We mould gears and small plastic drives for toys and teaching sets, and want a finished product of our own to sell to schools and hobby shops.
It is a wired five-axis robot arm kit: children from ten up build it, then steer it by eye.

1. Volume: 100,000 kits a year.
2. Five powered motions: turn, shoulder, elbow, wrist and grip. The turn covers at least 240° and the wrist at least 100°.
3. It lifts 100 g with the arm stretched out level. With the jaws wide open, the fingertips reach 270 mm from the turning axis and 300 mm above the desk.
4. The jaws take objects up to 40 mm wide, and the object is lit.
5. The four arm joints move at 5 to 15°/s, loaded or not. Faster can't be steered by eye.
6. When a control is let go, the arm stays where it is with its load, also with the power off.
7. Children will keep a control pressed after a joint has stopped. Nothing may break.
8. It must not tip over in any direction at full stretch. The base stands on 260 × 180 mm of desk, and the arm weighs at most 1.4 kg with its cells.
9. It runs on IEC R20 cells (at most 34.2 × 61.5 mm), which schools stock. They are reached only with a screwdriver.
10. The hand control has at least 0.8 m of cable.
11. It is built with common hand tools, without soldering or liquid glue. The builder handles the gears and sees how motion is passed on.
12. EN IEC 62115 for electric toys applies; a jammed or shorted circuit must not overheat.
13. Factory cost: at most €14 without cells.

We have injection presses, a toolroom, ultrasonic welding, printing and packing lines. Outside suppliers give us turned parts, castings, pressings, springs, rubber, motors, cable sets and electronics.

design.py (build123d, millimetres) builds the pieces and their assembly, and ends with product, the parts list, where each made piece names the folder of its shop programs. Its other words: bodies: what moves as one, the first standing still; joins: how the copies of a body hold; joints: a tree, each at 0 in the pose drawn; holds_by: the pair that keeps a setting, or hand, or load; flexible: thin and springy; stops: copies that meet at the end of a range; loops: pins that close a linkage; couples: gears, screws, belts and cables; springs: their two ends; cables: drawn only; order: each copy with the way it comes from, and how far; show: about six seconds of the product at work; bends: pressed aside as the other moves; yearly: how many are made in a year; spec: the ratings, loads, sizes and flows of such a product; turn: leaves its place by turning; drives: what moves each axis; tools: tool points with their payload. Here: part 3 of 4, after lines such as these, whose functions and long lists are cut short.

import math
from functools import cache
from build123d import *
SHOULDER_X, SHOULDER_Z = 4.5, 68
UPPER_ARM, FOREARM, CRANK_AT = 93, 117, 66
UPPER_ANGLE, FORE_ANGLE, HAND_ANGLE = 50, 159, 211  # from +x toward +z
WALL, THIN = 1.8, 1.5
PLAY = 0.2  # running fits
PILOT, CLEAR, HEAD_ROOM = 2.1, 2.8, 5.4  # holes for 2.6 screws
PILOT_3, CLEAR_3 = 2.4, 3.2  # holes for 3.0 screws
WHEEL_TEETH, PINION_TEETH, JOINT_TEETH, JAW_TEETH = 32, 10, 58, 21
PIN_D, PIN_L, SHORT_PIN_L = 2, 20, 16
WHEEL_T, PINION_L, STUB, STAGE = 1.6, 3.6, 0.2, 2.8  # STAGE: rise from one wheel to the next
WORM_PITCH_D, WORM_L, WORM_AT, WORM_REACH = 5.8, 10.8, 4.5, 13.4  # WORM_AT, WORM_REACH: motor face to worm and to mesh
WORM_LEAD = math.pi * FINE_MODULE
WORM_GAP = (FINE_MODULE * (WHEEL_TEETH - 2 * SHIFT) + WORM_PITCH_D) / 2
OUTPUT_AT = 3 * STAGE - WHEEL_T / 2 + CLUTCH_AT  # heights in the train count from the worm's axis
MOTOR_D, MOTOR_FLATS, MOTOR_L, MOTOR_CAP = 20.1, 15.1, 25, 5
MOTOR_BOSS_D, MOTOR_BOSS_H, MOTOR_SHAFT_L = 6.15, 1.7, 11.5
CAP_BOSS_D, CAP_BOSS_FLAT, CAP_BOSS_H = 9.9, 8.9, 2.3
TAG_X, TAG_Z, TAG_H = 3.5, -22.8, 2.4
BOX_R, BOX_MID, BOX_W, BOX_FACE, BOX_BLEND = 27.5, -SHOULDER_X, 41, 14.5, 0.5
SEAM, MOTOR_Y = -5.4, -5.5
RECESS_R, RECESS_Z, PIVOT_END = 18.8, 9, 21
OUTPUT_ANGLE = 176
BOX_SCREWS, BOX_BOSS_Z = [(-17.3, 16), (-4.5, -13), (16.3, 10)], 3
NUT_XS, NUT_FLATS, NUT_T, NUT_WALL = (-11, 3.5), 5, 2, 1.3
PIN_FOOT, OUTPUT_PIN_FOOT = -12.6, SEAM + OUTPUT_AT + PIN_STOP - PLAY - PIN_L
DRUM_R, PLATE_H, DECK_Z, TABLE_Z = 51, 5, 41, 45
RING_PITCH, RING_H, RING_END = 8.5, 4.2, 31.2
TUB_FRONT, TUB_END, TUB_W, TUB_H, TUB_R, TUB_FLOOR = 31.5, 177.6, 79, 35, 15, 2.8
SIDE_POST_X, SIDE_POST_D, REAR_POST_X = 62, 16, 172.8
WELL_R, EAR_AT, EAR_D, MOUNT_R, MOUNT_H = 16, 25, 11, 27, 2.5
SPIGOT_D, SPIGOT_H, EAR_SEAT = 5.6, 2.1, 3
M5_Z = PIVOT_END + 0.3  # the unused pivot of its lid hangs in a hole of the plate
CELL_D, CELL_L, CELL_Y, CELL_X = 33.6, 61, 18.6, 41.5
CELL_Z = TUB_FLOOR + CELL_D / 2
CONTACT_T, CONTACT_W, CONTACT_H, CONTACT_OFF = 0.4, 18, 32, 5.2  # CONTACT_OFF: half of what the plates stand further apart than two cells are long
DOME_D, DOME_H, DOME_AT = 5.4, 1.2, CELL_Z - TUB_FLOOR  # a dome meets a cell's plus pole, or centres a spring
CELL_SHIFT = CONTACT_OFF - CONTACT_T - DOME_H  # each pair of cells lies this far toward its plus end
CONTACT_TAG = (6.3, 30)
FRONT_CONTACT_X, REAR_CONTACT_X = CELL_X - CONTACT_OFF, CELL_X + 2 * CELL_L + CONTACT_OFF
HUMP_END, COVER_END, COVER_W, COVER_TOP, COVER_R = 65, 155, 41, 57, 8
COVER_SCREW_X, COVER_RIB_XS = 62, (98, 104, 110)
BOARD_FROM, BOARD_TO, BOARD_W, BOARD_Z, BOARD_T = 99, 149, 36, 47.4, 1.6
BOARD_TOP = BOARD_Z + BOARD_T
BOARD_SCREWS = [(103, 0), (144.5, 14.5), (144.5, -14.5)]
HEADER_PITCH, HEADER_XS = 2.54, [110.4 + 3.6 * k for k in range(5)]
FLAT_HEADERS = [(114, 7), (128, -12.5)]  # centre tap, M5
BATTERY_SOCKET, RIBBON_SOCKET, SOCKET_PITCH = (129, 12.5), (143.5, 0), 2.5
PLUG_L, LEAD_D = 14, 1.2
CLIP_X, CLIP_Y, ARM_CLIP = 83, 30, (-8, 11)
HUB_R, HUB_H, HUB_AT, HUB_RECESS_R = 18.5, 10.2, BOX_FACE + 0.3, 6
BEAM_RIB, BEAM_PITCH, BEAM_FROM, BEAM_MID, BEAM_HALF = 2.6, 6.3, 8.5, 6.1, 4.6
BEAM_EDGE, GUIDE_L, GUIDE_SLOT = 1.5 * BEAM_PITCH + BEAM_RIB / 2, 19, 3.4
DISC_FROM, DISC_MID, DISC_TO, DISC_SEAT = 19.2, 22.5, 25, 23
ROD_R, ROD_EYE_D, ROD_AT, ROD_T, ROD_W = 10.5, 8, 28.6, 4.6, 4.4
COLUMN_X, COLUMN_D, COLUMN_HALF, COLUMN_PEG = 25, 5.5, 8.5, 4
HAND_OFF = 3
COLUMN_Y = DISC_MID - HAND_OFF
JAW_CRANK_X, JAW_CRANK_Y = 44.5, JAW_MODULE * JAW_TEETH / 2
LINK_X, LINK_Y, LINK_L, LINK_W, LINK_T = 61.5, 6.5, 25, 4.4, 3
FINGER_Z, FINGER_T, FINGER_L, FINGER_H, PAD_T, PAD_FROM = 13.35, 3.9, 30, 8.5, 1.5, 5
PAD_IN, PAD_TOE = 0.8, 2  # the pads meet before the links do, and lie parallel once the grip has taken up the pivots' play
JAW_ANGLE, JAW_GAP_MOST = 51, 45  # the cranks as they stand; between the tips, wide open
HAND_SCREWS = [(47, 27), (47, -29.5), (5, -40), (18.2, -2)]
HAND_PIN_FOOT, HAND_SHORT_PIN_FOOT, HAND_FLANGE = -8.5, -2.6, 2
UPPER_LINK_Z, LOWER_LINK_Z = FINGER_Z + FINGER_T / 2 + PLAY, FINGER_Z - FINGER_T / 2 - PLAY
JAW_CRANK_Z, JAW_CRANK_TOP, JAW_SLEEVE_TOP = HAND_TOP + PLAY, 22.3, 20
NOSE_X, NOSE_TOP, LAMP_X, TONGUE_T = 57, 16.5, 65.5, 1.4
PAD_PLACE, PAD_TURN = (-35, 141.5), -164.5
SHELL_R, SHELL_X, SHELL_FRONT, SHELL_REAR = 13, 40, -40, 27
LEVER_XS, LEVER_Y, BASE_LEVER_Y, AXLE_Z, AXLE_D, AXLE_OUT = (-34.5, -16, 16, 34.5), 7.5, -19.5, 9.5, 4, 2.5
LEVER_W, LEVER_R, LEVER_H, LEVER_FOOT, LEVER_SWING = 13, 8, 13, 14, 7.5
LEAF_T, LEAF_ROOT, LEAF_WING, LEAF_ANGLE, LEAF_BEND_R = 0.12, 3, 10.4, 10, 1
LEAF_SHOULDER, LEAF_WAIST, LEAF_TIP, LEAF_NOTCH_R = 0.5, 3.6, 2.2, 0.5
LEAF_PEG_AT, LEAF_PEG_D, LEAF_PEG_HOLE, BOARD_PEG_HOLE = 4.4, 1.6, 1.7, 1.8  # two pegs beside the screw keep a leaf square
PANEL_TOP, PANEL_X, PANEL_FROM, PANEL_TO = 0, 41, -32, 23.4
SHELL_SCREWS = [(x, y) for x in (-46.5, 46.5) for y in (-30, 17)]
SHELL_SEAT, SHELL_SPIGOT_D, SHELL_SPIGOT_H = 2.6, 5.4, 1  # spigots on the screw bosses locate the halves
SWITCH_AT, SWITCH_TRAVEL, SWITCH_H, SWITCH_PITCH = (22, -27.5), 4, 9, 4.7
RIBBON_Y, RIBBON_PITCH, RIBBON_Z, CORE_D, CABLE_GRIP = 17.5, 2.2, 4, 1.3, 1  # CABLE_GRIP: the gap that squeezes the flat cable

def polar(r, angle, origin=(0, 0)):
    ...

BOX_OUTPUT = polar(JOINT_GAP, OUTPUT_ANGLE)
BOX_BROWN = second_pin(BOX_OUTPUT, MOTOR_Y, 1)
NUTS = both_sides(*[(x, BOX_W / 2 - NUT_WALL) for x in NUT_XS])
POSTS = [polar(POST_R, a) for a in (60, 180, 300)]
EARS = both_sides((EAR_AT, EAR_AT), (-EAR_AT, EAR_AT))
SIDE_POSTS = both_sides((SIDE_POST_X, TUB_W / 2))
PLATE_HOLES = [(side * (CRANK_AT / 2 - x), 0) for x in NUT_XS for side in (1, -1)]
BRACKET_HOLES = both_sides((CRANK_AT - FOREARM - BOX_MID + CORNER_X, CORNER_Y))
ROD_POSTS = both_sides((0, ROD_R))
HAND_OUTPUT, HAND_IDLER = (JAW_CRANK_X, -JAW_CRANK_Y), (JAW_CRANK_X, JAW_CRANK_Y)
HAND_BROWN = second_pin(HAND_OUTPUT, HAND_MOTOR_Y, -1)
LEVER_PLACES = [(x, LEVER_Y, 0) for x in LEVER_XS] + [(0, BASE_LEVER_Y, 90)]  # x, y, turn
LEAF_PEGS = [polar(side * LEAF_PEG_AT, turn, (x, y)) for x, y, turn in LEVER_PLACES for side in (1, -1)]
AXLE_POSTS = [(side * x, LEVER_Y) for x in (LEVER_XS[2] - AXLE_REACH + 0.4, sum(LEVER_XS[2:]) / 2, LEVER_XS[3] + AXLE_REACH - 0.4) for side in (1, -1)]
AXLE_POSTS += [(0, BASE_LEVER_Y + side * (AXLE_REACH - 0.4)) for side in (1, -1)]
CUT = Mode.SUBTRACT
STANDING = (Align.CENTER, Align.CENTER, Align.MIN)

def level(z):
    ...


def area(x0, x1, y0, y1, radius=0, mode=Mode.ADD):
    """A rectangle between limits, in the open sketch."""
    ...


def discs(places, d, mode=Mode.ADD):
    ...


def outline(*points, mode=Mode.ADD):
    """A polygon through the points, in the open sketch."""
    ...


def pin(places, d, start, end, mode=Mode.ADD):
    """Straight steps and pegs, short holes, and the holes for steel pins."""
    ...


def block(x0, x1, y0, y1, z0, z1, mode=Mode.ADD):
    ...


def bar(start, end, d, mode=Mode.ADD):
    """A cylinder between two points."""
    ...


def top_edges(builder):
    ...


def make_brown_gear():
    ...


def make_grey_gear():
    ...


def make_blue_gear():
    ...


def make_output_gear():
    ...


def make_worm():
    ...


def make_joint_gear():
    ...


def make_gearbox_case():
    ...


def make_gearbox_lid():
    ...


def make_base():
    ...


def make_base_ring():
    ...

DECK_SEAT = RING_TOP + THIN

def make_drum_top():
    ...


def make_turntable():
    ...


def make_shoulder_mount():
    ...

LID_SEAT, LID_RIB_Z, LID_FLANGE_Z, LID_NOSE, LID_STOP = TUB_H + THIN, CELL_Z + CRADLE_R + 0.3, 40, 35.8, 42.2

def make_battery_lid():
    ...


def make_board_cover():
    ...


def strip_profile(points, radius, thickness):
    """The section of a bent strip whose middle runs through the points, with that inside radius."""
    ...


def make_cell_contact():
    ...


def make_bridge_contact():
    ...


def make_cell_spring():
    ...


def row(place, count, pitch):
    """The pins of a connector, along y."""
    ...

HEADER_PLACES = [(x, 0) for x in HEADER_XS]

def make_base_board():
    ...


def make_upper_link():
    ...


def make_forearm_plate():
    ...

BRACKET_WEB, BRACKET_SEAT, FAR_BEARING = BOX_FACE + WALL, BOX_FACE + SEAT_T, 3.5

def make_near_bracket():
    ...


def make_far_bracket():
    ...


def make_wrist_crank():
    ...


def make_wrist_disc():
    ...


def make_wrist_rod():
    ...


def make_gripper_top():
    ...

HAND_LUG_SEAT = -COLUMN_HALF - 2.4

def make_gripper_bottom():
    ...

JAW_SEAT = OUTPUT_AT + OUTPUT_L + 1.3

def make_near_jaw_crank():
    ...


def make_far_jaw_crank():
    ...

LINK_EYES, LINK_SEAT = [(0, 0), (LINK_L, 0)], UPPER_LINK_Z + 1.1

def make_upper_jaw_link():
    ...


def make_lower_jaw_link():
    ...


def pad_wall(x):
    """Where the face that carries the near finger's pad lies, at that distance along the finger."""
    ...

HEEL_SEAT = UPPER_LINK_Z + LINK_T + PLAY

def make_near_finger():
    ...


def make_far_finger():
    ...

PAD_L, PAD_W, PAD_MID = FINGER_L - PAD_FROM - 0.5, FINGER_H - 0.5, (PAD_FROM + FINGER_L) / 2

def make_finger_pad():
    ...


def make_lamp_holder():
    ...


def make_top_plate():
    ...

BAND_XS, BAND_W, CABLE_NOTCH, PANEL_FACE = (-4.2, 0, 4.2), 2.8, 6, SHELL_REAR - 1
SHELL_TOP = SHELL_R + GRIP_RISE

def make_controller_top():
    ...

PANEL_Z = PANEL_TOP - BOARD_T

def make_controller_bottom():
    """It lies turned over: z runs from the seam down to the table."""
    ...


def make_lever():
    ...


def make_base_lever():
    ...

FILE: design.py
@cache
def make_contact_leaf():
    """Screwed down at its middle; either wing is pressed onto a land of the board. The wings taper, so that they bend all along and not at the knee."""
    knee = (LEAF_ROOT, LEAF_T / 2)
    tip = polar(LEAF_WING, LEAF_ANGLE, knee)
    waist = polar(LEAF_WING - LEAF_TIP, LEAF_ANGLE, knee)[0]
    with BuildPart() as part:
        with BuildSketch(Plane.YZ):
            add(strip_profile([(-tip[0], tip[1]), (-knee[0], knee[1]), knee, tip], LEAF_BEND_R, LEAF_T))
        extrude(amount=LEVER_W / 2, both=True)
        with BuildSketch(level(-1)) as notches:
            outline((LEVER_W / 2, LEAF_ROOT + LEAF_SHOULDER), (LEAF_WAIST / 2, waist), (LEVER_W / 2, waist))
            fillet(notches.vertices().sort_by(Axis.X)[0], LEAF_NOTCH_R)
            mirror(about=Plane.XZ)
            mirror(about=Plane.YZ)
            discs([(0, 0)], CLEAR_3)
            discs([(-LEAF_PEG_AT, 0), (LEAF_PEG_AT, 0)], LEAF_PEG_HOLE)
        extrude(amount=5, dir=(0, 0, 1), mode=CUT)
    return part.part


RIBBON_HOLES = [((k - 3.5) * RIBBON_PITCH, RIBBON_Y) for k in range(8)]
SWITCH_PINS = [(SWITCH_AT[0] + k * SWITCH_PITCH, SWITCH_AT[1]) for k in (-1, 0, 1)]
PANEL_POSTS = [(x, y) for x, y in AXLE_POSTS if abs(x) < PANEL_X]
POST_HOLE = 4.4


@cache
def make_controller_board():
    with BuildPart() as part:
        with BuildSketch():
            area(-PANEL_X, PANEL_X, PANEL_FROM, PANEL_TO)
            discs([(x, y) for x, y, _ in LEVER_PLACES], CLEAR_3, CUT)
            discs(PANEL_POSTS, POST_HOLE, CUT)
            discs(LEAF_PEGS, BOARD_PEG_HOLE, CUT)
            discs(RIBBON_HOLES, 0.9, CUT)
            discs(SWITCH_PINS, 1.4, CUT)
        extrude(amount=BOARD_T)
    return part.part


# Bought parts


@cache
def make_motor():
    """Front face on z = 0, shaft toward +z, terminals on the flat at +y."""
    with BuildPart() as part:
        for start, length, less in ((0, MOTOR_L - MOTOR_CAP, 0), (MOTOR_CAP - MOTOR_L, MOTOR_CAP, 0.3)):
            with BuildSketch(level(start)):
                Circle((MOTOR_D - less) / 2)
                Rectangle(MOTOR_D, MOTOR_FLATS - less, mode=Mode.INTERSECT)
            extrude(amount=-length)
        fillet(top_edges(part), 0.9)
        pin([(0, 0)], MOTOR_BOSS_D, 0, MOTOR_BOSS_H)
        with BuildSketch(level(-MOTOR_L)):
            Circle(CAP_BOSS_D / 2)
            area(-CAP_BOSS_D, CAP_BOSS_D, CAP_BOSS_FLAT - CAP_BOSS_D / 2, CAP_BOSS_D, mode=CUT)
        extrude(amount=-CAP_BOSS_H)
        pin([(0, 0)], PIN_D + 0.04, MOTOR_BOSS_H, -MOTOR_L, CUT)
        for x in (-TAG_X, TAG_X):
            block(x - 0.9, x + 0.9, MOTOR_FLATS / 2 - 1, MOTOR_FLATS / 2 + TAG_H, TAG_Z - 0.2, TAG_Z + 0.2)
            block(x - 0.9, x + 0.9, -MOTOR_FLATS / 2, 0.6 - MOTOR_FLATS / 2, -15, -8, CUT)
    return part.part


@cache
def make_motor_shaft():
    with BuildPart() as part:
        pin([(0, 0)], PIN_D, 0.1 - MOTOR_L, MOTOR_SHAFT_L)
        chamfer(top_edges(part), 0.2)
    return part.part


@cache
def make_capacitor():
    """It lies on the motor's flat, with a leg on each terminal; origin as the motor's."""
    lying, middle = MOTOR_FLATS / 2, TAG_Z + 4.4
    with BuildPart() as part:
        bar((0, lying, middle), (0, lying + 1.6, middle), 3.8)
        for side in (1, -1):
            block(side * 1.2, side * (TAG_X + 0.25), lying + 0.55, lying + 1.05, middle - 0.25, middle + 0.25)
            block(side * (TAG_X - 0.25), side * (TAG_X + 0.25), lying + 0.55, lying + 1.05, TAG_Z + 0.2, middle)
    return part.part


@cache
def make_gear_pin(length):
    with BuildPart() as part:
        Cylinder(PIN_D / 2, length, align=STANDING)
        chamfer(part.edges().filter_by(GeomType.CIRCLE), 0.2)
    return part.part


@cache
def make_screw(d, length, point=0.8, flange=0):
    """Cross-recessed pan head; point is the length of the tip in diameters, flange the diameter of a pressed-on washer."""
    head, high, tip = 0.95 * d, 0.83 * d, max(0.1 * d, d / 2 - point * d)
    with BuildPart() as part:
        with BuildSketch(Plane.XZ):
            rim = [(flange / 2, 0), (flange / 2, 0.6), (head - 0.2, 0.6)] if flange else [(head, 0)]
            with BuildLine():
                Polyline((0.6 * d, high), (0, high), (0, -length), (tip, -length), (d / 2, point * d - length), (d / 2, 0), *rim, (rim[-1][0], 0.5 * high))
                RadiusArc((rim[-1][0], 0.5 * high), (0.6 * d, high), -0.6 * d)
            make_face()
        revolve(axis=Axis.Z)
        for plane in (Plane.XZ, Plane.YZ):
            with BuildSketch(plane):
                outline((-0.52 * d, high), (-0.15 * d, 0.35 * high), (0.15 * d, 0.35 * high), (0.52 * d, high))
            extrude(amount=0.11 * d, both=True, mode=CUT)
    return part.part


@cache
def make_nut():
    with BuildPart() as part:
        with BuildSketch():
            RegularPolygon(NUT_FLATS / 2, 6, major_radius=False, rotation=90)
            Circle(1.3, mode=CUT)
        extrude(amount=NUT_T)
    return part.part


WASHER_T = 0.5


@cache
def make_washer():
    with BuildPart() as part:
        pin([(0, 0)], 8, 0, WASHER_T)
        pin([(0, 0)], CLEAR, 0, WASHER_T, CUT)
    return part.part


@cache
def make_cell():
    with BuildPart() as part:
        Cylinder(CELL_D / 2, CELL_L - 1.5, align=STANDING)
        fillet(part.edges().filter_by(GeomType.CIRCLE), 1)
        pin([(0, 0)], 9, CELL_L - 1.5, CELL_L)
    return part.part


@cache
def make_led():
    with BuildPart() as part:
        Cylinder(2.5, 8.6, align=STANDING)
        fillet(top_edges(part), 2.4)
        pin([(0, 0)], 5.8, 0, 1)
        for x in (-1.27, 1.27):
            block(x - 0.25, x + 0.25, -0.25, 0.25, -4, 0)
    return part.part


POST_SIDE, POST_OUT, POST_TAIL, FLAT_HEADER_AT = 0.64, 6, 3, 1.5


@cache
def make_header():
    """Two 0.64 square posts at 2.54 pitch; the board's top is z = 0."""
    with BuildPart() as part:
        Box(HEADER_PITCH, 2 * HEADER_PITCH, HEADER_PITCH, align=STANDING)
        with Locations(*[(x, y, -POST_TAIL) for x, y in row((0, 0), 2, HEADER_PITCH)]):
            Box(POST_SIDE, POST_SIDE, POST_TAIL + HEADER_PITCH + POST_OUT, align=STANDING)
    return part.part


@cache
def make_flat_header():
    half, high = POST_SIDE / 2, HEADER_PITCH / 2 + 0.1
    with BuildPart() as part:
        block(-FLAT_HEADER_AT - HEADER_PITCH, -FLAT_HEADER_AT, -HEADER_PITCH, HEADER_PITCH, 0, HEADER_PITCH + 0.1)
        for _, y in row((0, 0), 2, HEADER_PITCH):
            block(-half, half, y - half, y + half, -POST_TAIL, high + half)
            block(-FLAT_HEADER_AT - HEADER_PITCH - POST_OUT, 0, y - half, y + half, high - half, high + half)
    return part.part


@cache
def make_lead_plug():
    with BuildPart() as part:
        Box(HEADER_PITCH, 2 * HEADER_PITCH, PLUG_L, align=STANDING)
        for _, y in row((0, 0), 2, HEADER_PITCH):
            with Locations((0, y, 0)):
                Box(POST_SIDE - 0.04, POST_SIDE - 0.04, POST_OUT + 0.5, align=STANDING, mode=CUT)
            block(-0.85, 0.85, y - 0.85, y + 0.85, PLUG_L - 3, PLUG_L, CUT)
            block(0.8, HEADER_PITCH, y - 0.7, y + 0.7, 7.5, 9.5, CUT)
    return part.part


SOCKET_FROM, SOCKET_TO, SOCKET_H, SOCKET_PLUG_TO, SOCKET_HALF = 2.2, 9.2, 6.1, 12.5, 3.7


@cache
def make_battery_socket():
    """Shrouded side-entry header (JST XH pattern), open toward +x, with a key slot."""
    with BuildPart() as part:
        block(SOCKET_FROM, SOCKET_TO, -SOCKET_HALF, SOCKET_HALF, 0, SOCKET_H)
        block(SOCKET_FROM + 1.5, SOCKET_TO, 0.8 - SOCKET_HALF, SOCKET_HALF - 0.8, 0.9, SOCKET_H - 0.9, CUT)
        block(SOCKET_FROM + 3, SOCKET_TO, -0.7, 0.7, 1, SOCKET_H, CUT)
        for _, y in row((0, 0), 2, SOCKET_PITCH):
            block(-0.32, 0.32, y - 0.32, y + 0.32, -POST_TAIL, 3.4)
            block(0, SOCKET_FROM, y - 0.32, y + 0.32, 2.76, 3.4)
    return part.part


@cache
def make_battery_plug():
    with BuildPart() as part:
        block(SOCKET_FROM + 1.5, SOCKET_PLUG_TO, 0.78 - SOCKET_HALF, SOCKET_HALF - 0.78, 0.9, SOCKET_H - 0.9)
        block(SOCKET_FROM + 3.2, SOCKET_PLUG_TO, -0.6, 0.6, 1, SOCKET_H)
        for _, y in row((0, 0), 2, SOCKET_PITCH):
            block(SOCKET_PLUG_TO - 2.5, SOCKET_PLUG_TO, y - 0.85, y + 0.85, 2.1, 4, CUT)
    return part.part


WAFER_FROM, WAFER_TO, WAFER_H, WAFER_POST_Z, WAFER_POST_L, LOCK_WALL_T, LOCK_WALL_HALF = 2, 5.2, 5.8, 3.2, 7.5, 0.9, 8.9
CABLE_PLUG_L, CABLE_PLUG_HALF, CABLE_PLUG_H = 12.9, 10.45, 4.8

@cache
def make_cable_socket():
    """Angled friction-lock header (Molex KK 254 pattern); its posts point along +x, over the lock wall."""
    half = POST_SIDE / 2
    with BuildPart() as part:
        block(WAFER_FROM, WAFER_TO, -4 * HEADER_PITCH, 4 * HEADER_PITCH, 0, WAFER_H)
        block(WAFER_TO, WAFER_TO + WAFER_POST_L + 0.5, -LOCK_WALL_HALF, LOCK_WALL_HALF, 0, LOCK_WALL_T)
        for _, y in row((0, 0), 8, HEADER_PITCH):
            block(-half, half, y - half, y + half, -POST_TAIL, WAFER_POST_Z + half)
            block(0, WAFER_TO + WAFER_POST_L, y - half, y + half, WAFER_POST_Z - half, WAFER_POST_Z + half)
    return part.part


@cache
def make_cable_plug():
    """Its two ribs pass either side of the lock wall, so that it goes on one way up only."""
    end, half = WAFER_TO + CABLE_PLUG_L, POST_SIDE / 2 - 0.02
    with BuildPart() as part:
        block(WAFER_TO, end, -CABLE_PLUG_HALF, CABLE_PLUG_HALF, LOCK_WALL_T + 0.05, LOCK_WALL_T + CABLE_PLUG_H)
        for side in (1, -1):
            block(WAFER_TO, end - 4, side * (LOCK_WALL_HALF + 0.2), side * CABLE_PLUG_HALF, 0.1, WAFER_POST_Z)
        for _, y in row((0, 0), 8, HEADER_PITCH):
            block(WAFER_TO, WAFER_TO + WAFER_POST_L + 0.5, y - half, y + half, WAFER_POST_Z - half, WAFER_POST_Z + half, CUT)
            block(end - 3, end, y - 0.9, y + 0.9, WAFER_POST_Z - 1.2, WAFER_POST_Z + 1.2, CUT)
    return part.part


@cache
def make_wire_clip():
    """Self-adhesive; it opens toward +y."""
    with BuildPart() as part:
        with BuildSketch(Plane.YZ):
            outline((-7, 0), (7, 0), (7, 1.6), (-4.4, 1.6), (-4.4, 6.2), (4.6, 6.2), (5.6, 4.4), (6.8, 4.4), (6.8, 7.4), (-5.8, 7.4), (-5.8, 2.4), (-7, 1.6))
        extrude(amount=4.5, both=True)
    return part.part


@cache
def make_switch_body():
    with BuildPart() as part:
        Box(12.7, 6.9, SWITCH_H, align=STANDING)
        with Locations((0, 0, SWITCH_H - 1)):
            Box(SWITCH_TRAVEL + 4.2, 3.2, 1, align=STANDING, mode=CUT)
        with GridLocations(SWITCH_PITCH, 0, 3, 1):
            Box(1.2, 0.4, 3.2, align=(Align.CENTER, Align.CENTER, Align.MAX))
    return part.part


@cache
def make_switch_lever():
    with BuildPart() as part:
        with Locations((-SWITCH_TRAVEL / 2, 0, SWITCH_H - 0.95)):
            Box(4, 3, 5.45, align=STANDING)
    return part.part


# Where the pieces stand


def side_frame(point, angle):
    """A frame in the arm's middle plane, with z toward the wrist rods."""
    return Pos(point[0], 0, point[1]) * Rot(90, 0, 0) * Rot(0, 0, angle)


def at(frame, x=0.0, y=0.0, z=0.0):
    return tuple((frame * Pos(x, y, z)).position)


def axis_of(frame):
    return tuple(Plane(frame).z_dir)


def spots(frame, places, z, flip=False):
    """Places for screws whose heads bear at that height; flipped ones enter from below."""
    return [frame * Pos(x, y, z) * Rot(180 * flip, 0, 0) for x, y in places]


def meshed(angle, teeth, other_teeth, way):
    """How far a gear is turned that lies in that direction from one turned by angle."""
    return way + 180 + (teeth * (way - angle) - 180) / other_teeth


def gear_train(frame, output, brown, way, turn):
    """The places of a motor and its gears. frame has z = 0 on the worm's axis; the worm points along way * x; turn is the output gear's."""
    toward = math.degrees(math.atan2(brown[1] - output[1], brown[0] - output[0]))
    lower = meshed(turn, WHEEL_TEETH, PINION_TEETH, toward)
    upper = meshed(lower, WHEEL_TEETH, PINION_TEETH, toward + 180)
    first = meshed(upper, WHEEL_TEETH, PINION_TEETH, toward)
    thread = 180 - 360 * (WORM_REACH - WORM_AT) / WORM_LEAD - way * WHEEL_TEETH * (first + 90)
    motor = frame * Plane((brown[0] - way * WORM_REACH, brown[1] - WORM_GAP, 0), x_dir=(0, -1, 0), z_dir=(way, 0, 0)).location
    wheel = lambda place, stage, angle: frame * Pos(*place, stage * STAGE - WHEEL_T / 2) * Rot(0, 0, angle)
    return {"motor": motor, "worm": motor * Pos(0, 0, WORM_AT) * Rot(0, 0, thread), "brown": wheel(brown, 0, first), "upper": wheel(output, 1, upper),
            "lower": wheel(brown, 2, lower), "blue": wheel(output, 3, turn), "output": frame * Pos(*output, OUTPUT_AT) * Rot(0, 0, turn), "way": way}


WORLD = Location()
ELBOW = polar(UPPER_ARM, UPPER_ANGLE, (SHOULDER_X, SHOULDER_Z))
WRIST = polar(FOREARM, FORE_ANGLE, ELBOW)
UPPER, FORE = side_frame((SHOULDER_X, SHOULDER_Z), UPPER_ANGLE), side_frame(ELBOW, FORE_ANGLE)
BRACKET, DISC = side_frame(WRIST, FORE_ANGLE), side_frame(WRIST, HAND_ANGLE)
CRANK = side_frame(polar(CRANK_AT, FORE_ANGLE, ELBOW), HAND_ANGLE)
HAND = DISC * Pos(0, 0, HAND_OFF) * Rot(90, 0, 0)
TURNED_OVER = Rot(180, 0, 0)

BOXES = [Pos(0, 0, M5_Z) * Rot(0, 0, -90), side_frame((SHOULDER_X, SHOULDER_Z), 0), FORE, FORE * Pos(CRANK_AT, 0, 0) * Rot(0, 0, 180)]  # M5, M4, M3, M2
JOINT_TURNS = [0, UPPER_ANGLE, UPPER_ANGLE - FORE_ANGLE, HAND_ANGLE - FORE_ANGLE]
TRAINS = [gear_train(box * Pos(0, 0, SEAM), BOX_OUTPUT, BOX_BROWN, -1, meshed(turn, JOINT_TEETH, PINION_TEETH, OUTPUT_ANGLE)) for box, turn in zip(BOXES, JOINT_TURNS)]
TRAINS.append(gear_train(HAND, HAND_OUTPUT, HAND_BROWN, 1, -JAW_ANGLE))  # M1
OUTWARD = {1: Rot(-90, 0, 0), -1: Rot(90, 0, 0)}  # turns z toward a gearbox's +y or -y flat
PLATES = [FORE * Pos(CRANK_AT / 2, side * BOX_W / 2, 0) * OUTWARD[side] for side in (1, -1)]
MOUNT = Pos(0, 0, TABLE_Z)
MOUNT_HOLES = [(SHOULDER_X + x, 0) for x in NUT_XS]
LINKS = [UPPER * Pos(0, 0, HUB_AT), UPPER * Pos(UPPER_ARM, 0, -HUB_AT) * Rot(0, 180, 0)]
RODS = [Pos(at(CRANK, x, y, ROD_AT + ROD_T / 2)) * Rot(90, 0, 0) * Rot(0, 0, FORE_ANGLE) for x, y in ROD_POSTS]
JAW_SIDES = (1, -1)  # near, far
JAW_CRANKS = [HAND * Pos(JAW_CRANK_X, side * JAW_CRANK_Y, 0) * Rot(0, 0, side * JAW_ANGLE) for side in JAW_SIDES]
JAW_LINKS = [HAND * Pos(LINK_X, side * LINK_Y, 0) * Rot(0, 0, side * JAW_ANGLE) for side in JAW_SIDES]
FINGERS = [HAND * Pos(*polar(LINK_L, side * JAW_ANGLE, (LINK_X, side * LINK_Y)), 0) for side in JAW_SIDES]
LAMP = HAND * Pos(LAMP_X, 0, FINGER_Z) * Rot(0, 90, 0) * Rot(0, 0, 90)

FRONT_CONTACTS = [Plane((FRONT_CONTACT_X, y, TUB_FLOOR), x_dir=(0, 1, 0), z_dir=(1, 0, 0)).location for y in (CELL_Y, -CELL_Y)]
BRIDGE = Plane((REAR_CONTACT_X, 0, TUB_FLOOR), x_dir=(0, -1, 0), z_dir=(-1, 0, 0)).location
SPRINGS = [FRONT_CONTACTS[1] * Pos(0, DOME_AT, CONTACT_T), BRIDGE * Pos(-CELL_Y, DOME_AT, CONTACT_T)]  # at the minus end of each row
CELLS = [Pos(CELL_X - side * CELL_SHIFT + (k + (side > 0)) * CELL_L, side * CELL_Y, CELL_Z) * Rot(0, -90 * side, 0) for side in (1, -1) for k in range(2)]
HEADERS = [Pos(*place, BOARD_TOP) for place in HEADER_PLACES]  # M1, M2, M3, M4, lamp
SIDE_HEADERS = [Pos(*place, BOARD_TOP) for place in FLAT_HEADERS]
PLUGS = [h * Pos(0, 0, HEADER_PITCH) for h in HEADERS] + [h * Pos(-FLAT_HEADER_AT - HEADER_PITCH, 0, HEADER_PITCH / 2 + 0.1) * Rot(0, -90, 0) for h in SIDE_HEADERS]
BATTERY_JACK, RIBBON_JACK = Pos(*BATTERY_SOCKET, BOARD_TOP) * Rot(0, 0, 180), Pos(*RIBBON_SOCKET, BOARD_TOP)
CLIPS = [Pos(CLIP_X, -CLIP_Y, TABLE_Z) * Rot(0, 0, 180), Pos(CLIP_X, CLIP_Y, TABLE_Z), BOXES[3] * Pos(*ARM_CLIP, -BOX_FACE) * TURNED_OVER]

PAD = Pos(*PAD_PLACE, SHELL_TOP) * Rot(0, 0, PAD_TURN)
LEAVES = [PAD * Pos(x, y, PANEL_TOP) * Rot(0, 0, turn) for x, y, turn in LEVER_PLACES]
LEVERS = [leaf * Pos(0, 0, AXLE_Z - PANEL_TOP) * Rot(90, 0, 0) for leaf in LEAVES]
SWITCH = PAD * Pos(*SWITCH_AT, PANEL_TOP)

if __name__ == "__main__":
    long_screw, short_screw, flanged_screw = make_screw(2.6, 10), make_screw(2.6, 6), make_screw(2.6, 6, flange=7)
    machine_screw, small_screw = make_screw(2.6, 6, point=0.12), make_screw(2.3, 7)
    assembly = Compound(children=[
        WORLD * make_base(),  # Base-1
        *[Pos(0, 0, PLATE_H + k * RING_PITCH) * make_base_ring() for k in range(3)],  # Base ring
        WORLD * make_drum_top(),  # Drum top-1
        WORLD * make_turntable(),  # Turntable-1
        MOUNT * make_shoulder_mount(),  # Shoulder mount-1
        WORLD * make_battery_lid(),  # Battery lid-1
        WORLD * make_board_cover(),  # Board cover-1
        *[box * make_gearbox_case() for box in BOXES],  # Gearbox case
        *[box * make_gearbox_lid() for box in BOXES],  # Gearbox lid
        *[t["motor"] * make_motor() for t in TRAINS],  # Motor
        *[t["motor"] * make_motor_shaft() for t in TRAINS],  # Motor shaft
        *[t["motor"] * make_capacitor() for t in TRAINS],  # Capacitor
        *[t["worm"] * make_worm() for t in TRAINS],  # Worm
        *[t["brown"] * make_brown_gear() for t in TRAINS],  # Brown gear
        *[t[which] * make_grey_gear() for which in ("upper", "lower") for t in TRAINS],  # Grey gear
        *[t["blue"] * make_blue_gear() for t in TRAINS],  # Blue gear
        *[TRAINS[k]["output"] * make_output_gear() for k in (0, 1, 2, 4)],  # Output gear
        TRAINS[3]["output"] * make_output_gear(),  # White output gear-1
        *[box * Pos(*place, foot) * make_gear_pin(PIN_L) for box in BOXES for place, foot in ((BOX_OUTPUT, OUTPUT_PIN_FOOT), (BOX_BROWN, PIN_FOOT))],  # Gear pin
        HAND * Pos(*HAND_BROWN, HAND_PIN_FOOT) * make_gear_pin(PIN_L),  # Gear pin-9
        HAND * Pos(*HAND_OUTPUT, HAND_SHORT_PIN_FOOT) * make_gear_pin(SHORT_PIN_L),  # Short gear pin-1
        *[box * Pos(x, y, 0) * OUTWARD[-1 if y > 0 else 1] * make_nut() for box in BOXES for x, y in NUTS],  # Nut
        *[box * Pos(0, 0, RECESS_Z + PLAY) * Rot(0, 0, turn) * make_joint_gear() for box, turn in zip(BOXES, JOINT_TURNS)],  # Joint gear
        *[link * make_upper_link() for link in LINKS],  # Upper link
        *[plate * make_forearm_plate() for plate in PLATES],  # Forearm plate
        BRACKET * make_near_bracket(),  # Near bracket-1
        BRACKET * TURNED_OVER * make_far_bracket(),  # Far bracket-1
        CRANK * Pos(0, 0, HUB_AT) * make_wrist_crank(),  # Wrist crank-1
        DISC * make_wrist_disc(),  # Wrist disc-1
        *[rod * make_wrist_rod() for rod in RODS],  # Wrist rod
        HAND * make_gripper_top(),  # Gripper top-1
        HAND * make_gripper_bottom(),  # Gripper bottom-1
        JAW_CRANKS[0] * make_near_jaw_crank(),  # Near jaw crank-1
        JAW_CRANKS[1] * make_far_jaw_crank(),  # Far jaw crank-1
        *[link * make_upper_jaw_link() for link in JAW_LINKS],  # Upper jaw link
        *[link * make_lower_jaw_link() for link in JAW_LINKS],  # Lower jaw link
        FINGERS[0] * make_near_finger(),  # Near finger-1
        FINGERS[1] * make_far_finger(),  # Far finger-1
        *[f * Pos(PAD_MID, side * pad_wall(PAD_MID), FINGER_Z) * Rot(0, 0, -side * PAD_TOE) * OUTWARD[-side] * make_finger_pad() for f, side in zip(FINGERS, JAW_SIDES)],  # Finger pad
        HAND * make_lamp_holder(),  # Lamp holder-1
        LAMP * make_led(),  # Lamp-1
        HAND * make_top_plate(),  # Top plate-1
        *[place * make_cell_contact() for place in FRONT_CONTACTS],  # Cell contact
        BRIDGE * make_bridge_contact(),  # Bridge contact-1
        *[place * make_cell_spring() for place in SPRINGS],  # Cell spring
        *[place * make_cell() for place in CELLS],  # Cell
        Pos(0, 0, BOARD_Z) * make_base_board(),  # Base board-1
        *[place * make_header() for place in HEADERS],  # Header
        *[place * make_flat_header() for place in SIDE_HEADERS],  # Flat header
        *[place * make_lead_plug() for place in PLUGS],  # Lead plug
        BATTERY_JACK * make_battery_socket(),  # Battery socket-1
        BATTERY_JACK * make_battery_plug(),  # Battery plug-1
        RIBBON_JACK * make_cable_socket(),  # Cable socket-1
        RIBBON_JACK * make_cable_plug(),  # Cable plug-1
        *[place * make_wire_clip() for place in CLIPS],  # Wire clip
        PAD * make_controller_top(),  # Controller top-1
        PAD * Rot(0, 180, 0) * make_controller_bottom(),  # Controller bottom-1
        PAD * Pos(0, 0, PANEL_Z) * make_controller_board(),  # Controller board-1
        *[place * make_contact_leaf() for place in LEAVES],  # Contact leaf
        *[place * make_lever() for place in LEVERS[:4]],  # Lever
        LEVERS[4] * make_base_lever(),  # Base lever-1
        SWITCH * make_switch_body(),  # Lamp switch-1
        SWITCH * make_switch_lever(),  # Lamp switch lever-1
        *[s * long_screw for box in BOXES for s in spots(box, BOX_SCREWS, BOX_BOSS_Z + THIN)],  # Gearbox screw
        *[s * long_screw for s in spots(WORLD, POSTS, DECK_SEAT)],  # Drum screw
        *[s * long_screw for s in spots(WORLD, SIDE_POSTS + [(REAR_POST_X, 0)], LID_SEAT)],  # Lid screw
        spots(HAND, [(COLUMN_X, COLUMN_Y)], HAND_LUG_SEAT, True)[0] * long_screw,  # Wrist screw-1
        *[s * short_screw for s in spots(MOUNT, EARS, EAR_SEAT)],  # Mount screw
        *[s * short_screw for frame in (BRACKET, BRACKET * TURNED_OVER) for s in spots(frame, BRACKET_HOLES, BRACKET_SEAT)],  # Bracket screw
        *[s * short_screw for s in spots(WORLD, BOARD_SCREWS, BOARD_TOP)],  # Board screw
        Pos(0, 0, M5_Z + PIVOT_END + WASHER_T) * flanged_screw,  # Pivot screw-1
        *[box * Pos(0, 0, PIVOT_END) * flanged_screw for box in BOXES[1:]],  # Pivot screw
        *[box * TURNED_OVER * Pos(0, 0, PIVOT_END) * flanged_screw for box in BOXES[1:3]],  # Pivot screw
        BRACKET * Pos(0, 0, DISC_SEAT + PLAY) * flanged_screw,  # Pivot screw-7
        *[s * flanged_screw for frame in (CRANK, DISC) for s in spots(frame, ROD_POSTS, ROD_AT + ROD_T + 0.1)],  # Rod screw
        Pos(COVER_SCREW_X, 0, COVER_TOP) * flanged_screw,  # Cover screw-1
        *[s * machine_screw for s in spots(MOUNT, MOUNT_HOLES, MOUNT_H - THIN - WASHER_T, True)],  # Shoulder screw
        *[s * machine_screw for plate in PLATES for s in spots(plate, PLATE_HOLES, THIN)],  # Plate screw
        Pos(0, 0, M5_Z + PIVOT_END) * make_washer(),  # Washer-1
        *[s * make_washer() for s in spots(MOUNT, MOUNT_HOLES, MOUNT_H - THIN, True)],  # Washer
        *[s * small_screw for s in spots(HAND, HAND_SCREWS, -HAND_FLANGE, True)],  # Gripper screw
        JAW_CRANKS[1] * Pos(0, 0, JAW_SEAT) * small_screw,  # Gripper screw-5
        JAW_CRANKS[0] * Pos(0, 0, JAW_SLEEVE_TOP) * make_screw(3, 16),  # Linkage screw-1
        *[link * Pos(0, 0, UPPER_LINK_Z + LINK_T) * make_screw(3, 16) for link in JAW_LINKS],  # Linkage screw
        *[link * Pos(LINK_L, 0, LINK_SEAT) * make_screw(3, 11) for link in JAW_LINKS],  # Finger screw
        JAW_CRANKS[0] * Pos(LINK_L, 0, HEEL_SEAT) * make_screw(3, 11),  # Finger screw-3
        JAW_CRANKS[1] * Pos(LINK_L, 0, LOWER_LINK_Z) * TURNED_OVER * make_screw(3, 11),  # Finger screw-4
        *[leaf * Pos(0, 0, LEAF_T) * make_screw(3, 10) for leaf in LEAVES],  # Leaf screw
        *[s * make_screw(3, 10) for s in spots(PAD, SHELL_SCREWS, -SHELL_SEAT, True)],  # Controller screw
    ])


def moulded(name, finish, material="ABS"):
    return {"folder": name.lower().replace(" ", "_"), "material": material, "finish": finish}


def bought(what, finish, material, grams, **more):
    return {"bought": what, "finish": finish, "material": material, "grams": grams, **more}


def tapping(size):
    return {"bought": f"TAPPING {size}", "finish": "nickel"}


def copies(name, *numbers):
    return [f"{name}-{n}" for n in numbers]


def span(name, first, last):
    return copies(name, *range(first, last + 1))


def put(names, frame=WORLD, way=(0, 0, 1), travel=30):
    """An assembly step; way is the side that the pieces come from, in that frame."""
    names = [names] if isinstance(names, str) else names
    return {"put": names, "from": [round(v, 6) for v in Vector(at(frame, *way)) - Vector(at(frame))], "travel": travel}


def hinge(name, on, moves, frame, limits=None, **more):
    return {"name": name, "type": "hinge", "on": on, "moves": moves, "at": at(frame), "axis": axis_of(frame), **({"range": limits} if limits else {}), **more}


def on(body, *points, frame=WORLD):
    """Stops of a wire that move with that body."""
    return [(body, Vector(at(frame, *p))) for p in points]


def headings(stops):
    """The direction at each stop: that of the arc through it and its neighbours."""
    legs = [b - a for (_, a), (_, b) in zip(stops, stops[1:])]
    ways = [(a * (b.length / a.length) + b * (a.length / b.length)).normalized() for a, b in zip(legs, legs[1:])]
    end = lambda leg, way: leg.normalized() * 2 * leg.normalized().dot(way) - way
    return [end(legs[0], ways[0]), *ways, end(legs[-1], ways[-1])]


def strand(route, u, v, across=(0, 1, 0)):
    """The stops of one wire in a bundle: u and v off the bundle's middle."""
    stops, across = [], Vector(across)
    for (body, point), way in zip(route, headings(route)):
        across = (across - way * across.dot(way)).normalized()
        stops.append((body, point + across * u + way.cross(across) * v))
    return stops


def lead(colour, stops, d=LEAD_D):
    return {"d": d, "finish": f"{colour} plastic", "through": [[body, [round(v, 2) for v in p], [round(v, 3) for v in way]] for (body, p), way in zip(stops, headings(stops))]}


BLACK, YELLOW = "#2e3036 plastic", "#f7c70a plastic"
UP, DOWN = (0, 0, 1), (0, 0, -1)
DRIVES = ["base", "shoulder", "elbow", "wrist", "grip"]  # M5, M4, M3, M2, M1
CARRIERS = ["base", "turret", "forearm", "forearm", "hand"]
OUTPUTS = ["Output gear-1", "Output gear-2", "Output gear-3", "White output gear-1", "Output gear-4"]
LEVER_COPIES = span("Lever", 1, 4) + ["Base lever-1"]
LEVER_NAMES = ["shoulder lever", "elbow lever", "wrist lever", "grip lever", "base lever"]
STAGE_RATIO, JOINT_RATIO = WHEEL_TEETH / PINION_TEETH, JOINT_TEETH / PINION_TEETH
TRAIN_RATIO = WHEEL_TEETH * STAGE_RATIO**3
MOTOR_RPM, MOTOR_TORQUE, TRAIN_YIELD, MESH_YIELD = 12000, 0.0006, 0.27, 0.75  # running free; N m at best efficiency; worm and three spur stages; the joint gear with both its bearings, all greased
CLUTCH_TORQUE = 0.2  # N m at the output gear, greased, with 40 MPa in the pawls; the level arm with its load asks 0.145, and the motor would stall at 0.5


def gearbox_parts(k):
    """What stands still in the k-th yellow gearbox."""
    return [f"Gearbox case-{k}", f"Gearbox lid-{k}", f"Motor-{k}", f"Capacitor-{k}", *span("Gear pin", 2 * k - 1, 2 * k), *span("Nut", 4 * k - 3, 4 * k), *span("Gearbox screw", 3 * k - 2, 3 * k)]


def motor_steps(k):
    motor = TRAINS[k - 1]["motor"]
    return {"group": f"motor {k}", "steps": [{"put": [f"Motor-{k}", f"Motor shaft-{k}"]}, put(f"Worm-{k}", motor, UP, 10), put(f"Capacitor-{k}", motor, (0, 1, 0), 5)]}


def gearbox_steps(k):
    box = BOXES[k - 1]
    inward = [span("Nut", 4 * k - 3, 4 * k), OUTPUTS[k - 1], span("Gear pin", 2 * k - 1, 2 * k), f"Blue gear-{k}", f"Grey gear-{k + 5}", f"Grey gear-{k}", f"Brown gear-{k}"]
    return {"group": f"gearbox {k}", "steps": [
        {"put": [f"Gearbox case-{k}"]}, *[put(names, box, DOWN) for names in inward], motor_steps(k), put(f"@motor {k}", box, DOWN),
        put(f"Gearbox lid-{k}", box, DOWN, 20), put(span("Gearbox screw", 3 * k - 2, 3 * k), box, UP, 25)]}


def train_joints(k):
    name, carrier, train = DRIVES[k - 1], CARRIERS[k - 1], TRAINS[k - 1]
    stages = [("rotor", "motor"), ("brown gear", "brown"), ("upper gear", "upper"), ("lower gear", "lower")] + [("output", "output")] * (k < 5)
    return [hinge(f"{name} {part}", carrier, f"{name} {part}", train[place]) for part, place in stages]


def train_couples(k):
    name = DRIVES[k - 1]
    couple = lambda follows, drive, ratio, *between: {"follows": f"{name} {follows}", "drive": drive, "ratio": ratio, "between": list(between)}
    joint = [couple("output", "wrist crank" if k == 4 else name, JOINT_RATIO * (1 if k == 3 else -1), OUTPUTS[k - 1], f"Joint gear-{k}")] if k < 5 else []
    return joint + [
        couple("lower gear", f"{name} output" if k < 5 else name, -STAGE_RATIO, f"Grey gear-{k + 5}", f"Blue gear-{k}"),
        couple("upper gear", f"{name} lower gear", -STAGE_RATIO, f"Grey gear-{k}", f"Grey gear-{k + 5}"),
        couple("brown gear", f"{name} upper gear", -STAGE_RATIO, f"Brown gear-{k}", f"Grey gear-{k}"),
        couple("rotor", f"{name} brown gear", -TRAINS[k - 1]["way"] * WHEEL_TEETH, f"Worm-{k}", f"Brown gear-{k}")]


def drive(k):
    gain, loss = (JOINT_RATIO, MESH_YIELD) if k < 5 else (1, 1)
    return {"joint": DRIVES[k - 1], "by": [f"Motor-{k}", f"Motor shaft-{k}"], "rated": round(MOTOR_TORQUE * TRAIN_RATIO * TRAIN_YIELD * gain * loss, 2),
            "peak": round(CLUTCH_TORQUE * gain * loss, 2), "speed": round(MOTOR_RPM * 6 / TRAIN_RATIO / gain, 1)}


def tag(k, side):
    """The way of a lead from one terminal of the k-th motor, out through its window."""
    return on(CARRIERS[k - 1], *[(side * TAG_X, MOTOR_FLATS / 2 + TAG_H + rise, TAG_Z) for rise in (0, 2.5)], frame=TRAINS[k - 1]["motor"])


def entry(plug, side):
    return on("base", *[(0, side * HEADER_PITCH / 2, PLUG_L + rise) for rise in (2.5, -1)], frame=plug)


def motor_leads(k, colour, plug, route, row=0, across=(0, 1, 0), swap=1):
    """The twin lead of the k-th motor; row is its place in the bundle."""
    return [lead(shade, tag(k, side) + strand(route, row * 1.4, side * swap * 0.65, across) + entry(plug, -side)) for shade, side in ((colour, 1), ("black", -1))]


def through_guide(side):
    """A bundle threads the guide of the near (1) or the far link aslant, from the outside in."""
    return on("upper arm", *[(UPPER_ARM / 2 + 5 * k, -BEAM_EDGE - 0.1 - GUIDE_SLOT / 2, side * (HUB_AT + BEAM_MID + 3 * k)) for k in (1, 0, -1)], frame=UPPER)


CLIP_Z, ARCH_Z = TABLE_Z + 3.9, 77
COIL_X, COIL_Y, COIL_R = 76, 9.5, 6.5
BLUE, ORANGE = "#1464c8", "#f06a14"
# Between the links' guides and the lid's clips, base and shoulder together draw up to 145 of lead: each bundle has about 160 there, in a bight that pays out; another hangs at the wrist
NEAR_ARM = on("forearm", (-3, -25, 22), (-17, -19, 23), frame=FORE) + on("upper arm", (105, -19.5, 21), (91, -30, 21), (74, -23, 25), (60, -14, 26.5), frame=UPPER) + through_guide(1)
NEAR_ARM += on("turret", (38, -9, 84), (40, 5, 82), (46, 17, 79), (49.5, 28, 73), (49.5, 22, 63.5), (48.5, 7, 62), (47.5, -8, 61), (42, -20, 57.5)) + on("base", (44, -28, 53.5))
FAR_ARM = on("forearm", (91, 21, -35), (85, 11, -37), (91, -1, -28), (87, -9.5, -22), (77, -11, -18.4), (66, -11, -18.4), (44, -13, -22), (18, -20, -24), (-3, -25, -22), (-17, -19, -23), frame=FORE)
FAR_ARM += on("upper arm", (103, -18, -24), (89, -21, -26), (73, -17, -28), (60, -13.6, -27), frame=UPPER) + through_guide(-1)
FAR_ARM += on("turret", (39.5, 16.5, 84), (36, 23, 77), (26, 30, 73), (9, 33, 69), (-2, 36, 59), (0, 41, 50.5), (12, 43, 48.5), (28, 40, 49.5)) + on("base", (44, 33, 50), (58, 29, 50.5), (CLIP_X - 8, CLIP_Y, CLIP_Z), (CLIP_X + 6, CLIP_Y, CLIP_Z), (99, 28, 58), (106, 20, 73))
NEAR_CLIP = on("base", (56, -29.5, 50.5), (CLIP_X - 8, -CLIP_Y, CLIP_Z), (CLIP_X + 8, -CLIP_Y, CLIP_Z), (110, -30, 49.5), (124, -28, 59), (128, -21, 72))
TURRET_BIGHT = on("turret", (33.5, -16, 61.5), (40, -14, 63), (41.5, -6, 64), (40, 8, 64.5), (40.5, 16.5, 57), (42, 8, 49.5), (42, -4, 49)) + on("base", (39.5, -16, 50), (43.5, -26.5, 49.5))  # pays out as the turret turns
UNDER_HAND = on("hand", (6, -24, -21), frame=HAND) + on("forearm", (101, 21, -28), frame=FORE)


def coil(side, off=0.0):
    """A turn of spare lead under the board cover, which lets the battery lid be laid aside to change the cells."""
    return [(*polar(COIL_R + off, side * (90 * k - 90), (COIL_X, side * COIL_Y)), 40 + 2.3 * k) for k in range(5)]


def over_plug(k, side):
    return on("base", (HEADER_XS[k] + (3 if side < 0 else -1), side * 9, ARCH_Z + 2), (HEADER_XS[k], side * 1.5, ARCH_Z - 3))


def ribbon_core(k):
    """One of the eight cores of the flat cable; the rest of its metre lies in a hank behind the tub."""
    flat, upright, off = (0, 1, 0), (0, 0, 1), (k - 3.5) * CORE_D
    height, edge = BOARD_TOP + WAFER_POST_Z, 4 * CORE_D + 1
    bights = [(x + way * back, 46 + 11.5 * turn + y) for turn, (x, way) in enumerate([(76, 1), (226, -1)] * 2) for back, y in ((22, 0), (6, 0), (1.7, 1.7), (0, 5.75), (1.7, 9.8), (6, 11.5), (22, 11.5))]
    hank = [(180, 46), *bights, (72, 92)]
    run = [((175, 0, height + 0.3), flat), ((187, 0, 48.5), flat), ((197, 0, 37), flat), ((201, 6, 21), (0, 0.9, 0.45)), ((198, 30, 9.5), (0, 0.2, 1)), *[((x, y, edge), upright) for x, y in hank],
           ((42, 88, 5), (-0.1, 0.8, 0.55)), ((15, 86, 3.5), (0.05, 1, -0.1)), ((-5, 89, 4), (0.42, 0.8, -0.4)), ((-16, 97, 6.5), (0.72, 0.62, -0.3)), (at(PAD, 0, SHELL_REAR + 10, -1), (0.94, 0.33, 0))]
    plug = [(WAFER_TO + CABLE_PLUG_L + out, (k - 3.5) * HEADER_PITCH, WAFER_POST_Z) for out in (-1, 2)]
    inside = [(-off, SHELL_REAR + 2.5, RIBBON_Z - 0.2), (-off, PANEL_FACE, RIBBON_Z), (-off, PANEL_FACE - 2.6, RIBBON_Z - 0.1), (RIBBON_HOLES[7 - k][0], RIBBON_Y, PANEL_TOP)]
    return lead("white", on("base", *plug, frame=RIBBON_JACK) + on("base", *[Vector(p) + Vector(way).normalized() * off for p, way in run]) + on("base", *inside, frame=PAD), CORE_D)


def battery_lead(colour, side):
    end = [(SOCKET_PLUG_TO + out, -side * SOCKET_PITCH / 2, SOCKET_H / 2) for out in (4, -1)]
    start = [(FRONT_CONTACT_X + CONTACT_T + 0.3, side * (CELL_Y - CONTACT_TAG[0]), TUB_FLOOR + CONTACT_TAG[1]), (39.3, side * 7.5, 32.6), (47, side * 3.4, 33), (61, 3.2 + side * 0.8, 37), *coil(1, -side * 0.7), (86, 7 + side, 52.5), (95, 12.5 + side * 1.25, 53)]
    return lead(colour, on("base", *start) + on("base", *end, frame=BATTERY_JACK))


CABLES = [
    *motor_leads(1, ORANGE, PLUGS[6], on("base", (-1.5, -27.5, 33.6), (7, -26, 36.7), (17, -20, 36.7), (24, -9.5, 36.7), (31, -2.5, 37), (39, -1.5, 37), (51, -1.5, 35.8), (61, -2.5, 38.6), *coil(-1), (95, -12.5, 51))),
    *motor_leads(2, ORANGE, PLUGS[3], TURRET_BIGHT + NEAR_CLIP + over_plug(3, -1), -1),
    *motor_leads(3, BLUE, PLUGS[2], on("forearm", (23, -10, 16), (12, -22, 21), frame=FORE) + NEAR_ARM + NEAR_CLIP + over_plug(2, -1), 0),
    *motor_leads(4, BLUE, PLUGS[1], on("forearm", (37, 1, 17), (27, -12, 23), (13, -23, 23), frame=FORE) + NEAR_ARM + NEAR_CLIP + over_plug(1, -1), 1),
    *motor_leads(5, "yellow", PLUGS[0], on("forearm", (101, 17, -27), frame=FORE) + FAR_ARM + over_plug(0, 1), 0.5),
    *[lead(colour, on("hand", (LAMP_X - 2.5, side * 1.27, FINGER_Z - 0.3), (LAMP_X - 2.5, side * 1.27, 6), frame=HAND)
           + strand(on("hand", (62, 0, -3), (55.5, 0, -8.5), (44, -2, -10.5), (30, -6, -11.5), (15, -12, -16), frame=HAND) + UNDER_HAND + FAR_ARM + over_plug(4, 1), -0.7, side * 0.65) + entry(PLUGS[4], -side)) for colour, side in (("red", 1), ("black", -1))],
    battery_lead("red", 1), battery_lead("black", -1),
    lead(ORANGE, on("base", (REAR_CONTACT_X - CONTACT_T - 0.3, 0, TUB_FLOOR + CONTACT_TAG[1]), (150, 0, 32.8), (104, 0, 33), (92, 0, 34.5), (85, 1.5, 41), (87, 5, 48)) + entry(PLUGS[5], 1)),
    *[ribbon_core(k) for k in range(8)],
]

SELF_CUT = [{"male": True, "d": 2.6, "pitch": -1.1, "from": [0, 0, 0], "to": [0, 0, -6]}]
MACHINE_THREAD = [{"male": True, "d": 2.6, "pitch": 0.45, "from": [0, 0, 0], "to": [0, 0, -6]}]
MOTOR = "small brushed DC motor 130, 3 V, 12000 rpm, side terminals, knurled shaft 2 x 11.5"
SLIDE_SWITCH = "slide switch SPDT, 12.7 x 6.9, 4 mm travel, lever 4.5"
SHOULDER_BACK, ELBOW_BEND, WRIST_BEND = 8, FORE_ANGLE - UPPER_ANGLE, HAND_ANGLE - FORE_ANGLE

product = {
    "name": "Wired five-motor robot arm kit",
    "yearly": 100000,

    "pieces": {
        **{name: moulded(name, BLACK) for name in (
            "Base", "Drum top", "Turntable", "Shoulder mount", "Battery lid", "Upper link", "Forearm plate", "Near bracket", "Far bracket", "Wrist crank", "Wrist disc",
            "Wrist rod", "Gripper top", "Gripper bottom", "Near jaw crank", "Far jaw crank", "Upper jaw link", "Lower jaw link", "Near finger", "Far finger", "Lamp holder",
            "Controller top", "Controller bottom")},
        **{name: moulded(name, YELLOW) for name in ("Base ring", "Board cover", "Gearbox case", "Gearbox lid", "Top plate", "Lever", "Base lever")},
        **{name: moulded(name, colour, "acetal (POM)") for name, colour in (
            ("Worm", "white plastic"), ("Brown gear", "#c8622c plastic"), ("Grey gear", "#5c5e60 plastic"), ("Blue gear", "#1c3cb4 plastic"), ("Output gear", "black plastic"), ("Joint gear", BLACK))},
        "White output gear": moulded("Output gear", "white plastic", "acetal (POM)"),
        "Finger pad": {"folder": "finger_pad", "material": "foam", "finish": "black rubber"},
        "Cell contact": {"folder": "cell_contact", "material": "steel DC01", "finish": "nickel"},
        "Bridge contact": {"folder": "bridge_contact", "material": "steel DC01", "finish": "nickel"},
        "Cell spring": {"folder": "cell_spring", "material": "spring steel", "finish": "nickel"},
        "Contact leaf": {"folder": "contact_leaf", "material": "stainless spring steel 301", "finish": "nickel", "flexible": True},
        "Base board": {"folder": "base_board", "material": "FR4", "finish": "#4a4a1e plastic"},
        "Controller board": {"folder": "controller_board", "material": "FR4", "finish": "green plastic"},
        "Motor": bought(MOTOR, "zinc steel", "steel", 16.2),
        "Motor shaft": bought(MOTOR, "steel", "steel", 0.7),
        "Capacitor": bought("ceramic disc capacitor 100 nF 50 V", "#c98a3a plastic", "ceramic", 0.1),
        "Gear pin": {"bought": "ISO2338 2x20"},
        "Short gear pin": {"bought": "ISO2338 2x16"},
        "Lamp": {"bought": "LED 5", "finish": "clear"},
        "Cell": bought("alkaline D cell LR20, 1.5 V", "#24348c paint", "steel", 140),
        "Header": bought("pin header 1x2, 2.54 mm pitch, straight", "black plastic", "brass", 0.12),
        "Flat header": bought("pin header 1x2, 2.54 mm pitch, angled", "black plastic", "brass", 0.14),
        "Lead plug": bought("crimp socket plug 1x2, 2.54 mm pitch, 3 A", "black plastic", "PA6", 0.3),
        "Battery socket": bought("side-entry connector header, 2 ways, 2.5 mm pitch, 3 A", "white plastic", "PA6", 0.3),
        "Battery plug": bought("keyed crimp plug, 2 ways, 2.5 mm pitch, 3 A", "white plastic", "PA6", 0.3),
        "Cable socket": bought("angled friction-lock connector header, 8 ways, 2.54 mm pitch, 4 A", "white plastic", "PA6", 1),
        "Cable plug": bought("keyed crimp plug, 8 ways, 2.54 mm pitch, 4 A", "white plastic", "PA6", 1.5),
        "Wire clip": bought("self-adhesive wire clip 14 x 9", "black plastic", "PA6", 0.5),
        "Lamp switch": bought(SLIDE_SWITCH, "zinc steel", "zinc steel", 1.2),
        "Lamp switch lever": bought(SLIDE_SWITCH, "black plastic", "acetal (POM)", 0.13),
        "Nut": bought("hexagon nut M2.6 JIS B1181", "nickel", "steel", 0.26, threads=[{"male": False, "d": 2.6, "pitch": 0.45, "from": [0, 0, 0], "to": [0, 0, NUT_T]}]),
        "Washer": bought("plain washer 2.8 x 8 x 0.5", "nickel", "steel", 0.17),
        **{name: tapping("2.6x10") for name in ("Gearbox screw", "Drum screw", "Lid screw", "Wrist screw")},
        **{name: tapping("2.6x6") for name in ("Mount screw", "Bracket screw", "Board screw")},
        **{name: bought("flanged pan head tapping screw 2.6x6, cross recess", "nickel", "steel", 0.55, threads=SELF_CUT) for name in ("Pivot screw", "Rod screw", "Cover screw")},
        **{name: bought("pan head screw M2.6x6 JIS B1111, cross recess", "nickel", "steel", 0.5, threads=MACHINE_THREAD) for name in ("Shoulder screw", "Plate screw")},
        "Gripper screw": tapping("2.3x7"),
        "Linkage screw": tapping("3x16"),
        "Finger screw": tapping("3x11"),
        "Leaf screw": tapping("3x10"),
        "Controller screw": tapping("3x10"),
    },
    "bodies": {
        "base": ["Base-1"],  # the controller lies loose at the end of its cable, and is counted with the base
        "turret": ["Turntable-1", "Joint gear-1", "Shoulder mount-1", *gearbox_parts(2), *span("Mount screw", 1, 4), *span("Shoulder screw", 1, 2), *span("Washer", 2, 3), *copies("Pivot screw", 2, 5)],
        "upper arm": [*span("Upper link", 1, 2), *span("Joint gear", 2, 3)],
        "forearm": [*gearbox_parts(3), *gearbox_parts(4), *span("Forearm plate", 1, 2), *span("Plate screw", 1, 8), "Near bracket-1", "Far bracket-1", *span("Bracket screw", 1, 4),
                    *copies("Pivot screw", 3, 4, 6, 7), "Wire clip-3"],
        "wrist crank": ["Wrist crank-1", "Joint gear-4", *span("Rod screw", 1, 2)],
        "lower rod": ["Wrist rod-1"],
        "upper rod": ["Wrist rod-2"],
        "hand": ["Wrist disc-1", *span("Rod screw", 3, 4), "Wrist screw-1", "Gripper top-1", "Gripper bottom-1", "Motor-5", "Capacitor-5", "Gear pin-9", "Short gear pin-1",
                 *span("Gripper screw", 1, 4), "Linkage screw-1", "Lamp holder-1", "Lamp-1", "Top plate-1"],
        "far crank": ["Far jaw crank-1", "Output gear-4", "Blue gear-5", "Gripper screw-5", "Finger screw-4"],
        "near crank": ["Near jaw crank-1"],
        "near link": ["Upper jaw link-1", "Lower jaw link-1", "Linkage screw-2", "Finger screw-1"],
        "far link": ["Upper jaw link-2", "Lower jaw link-2", "Linkage screw-3", "Finger screw-2"],
        "near finger": ["Near finger-1", "Finger pad-1", "Finger screw-3"],
        "far finger": ["Far finger-1", "Finger pad-2"],
        **{f"{name} rotor": [f"Motor shaft-{k}", f"Worm-{k}"] for k, name in enumerate(DRIVES, 1)},
        **{f"{name} brown gear": [f"Brown gear-{k}"] for k, name in enumerate(DRIVES, 1)},
        **{f"{name} upper gear": [f"Grey gear-{k}"] for k, name in enumerate(DRIVES, 1)},
        **{f"{name} lower gear": [f"Grey gear-{k + 5}"] for k, name in enumerate(DRIVES, 1)},
        # A blue gear and its output gear turn as one only until their clutch slips
        **{f"{name} output": [OUTPUTS[k - 1], f"Blue gear-{k}"] for k, name in enumerate(DRIVES[:4], 1)},
        **{name: [copy] for name, copy in zip(LEVER_NAMES, LEVER_COPIES)},
        "lamp switch": ["Lamp switch lever-1"],
    },
    "joins": [
        *[[f"Worm-{k}", f"Motor shaft-{k}", "press"] for k in range(1, 6)],
        *[[f"Capacitor-{k}", f"Motor-{k}", "solder"] for k in range(1, 6)],
        ["Cell spring-1", "Cell contact-2", "solder"], ["Cell spring-2", "Bridge contact-1", "solder"],
        ["Finger pad-1", "Near finger-1", "glue"], ["Finger pad-2", "Far finger-1", "glue"],
        ["Lamp-1", "Lamp holder-1", "press"], ["Top plate-1", "Gripper top-1", "press"],
        ["Wire clip-1", "Battery lid-1", "glue"], ["Wire clip-2", "Battery lid-1", "glue"], ["Wire clip-3", "Gearbox lid-4", "glue"],
        *[[part, "Base board-1", "solder"] for part in (*span("Header", 1, 5), *span("Flat header", 1, 2), "Battery socket-1", "Cable socket-1")],
        # The plugs are held by the springs of their contacts and pull off by hand
        *[[plug, header, "press"] for plug, header in zip(span("Lead plug", 1, 7), span("Header", 1, 5) + span("Flat header", 1, 2))],
        ["Battery plug-1", "Battery socket-1", "press"], ["Cable plug-1", "Cable socket-1", "press"],
        ["Lamp switch-1", "Controller board-1", "solder"],
    ],
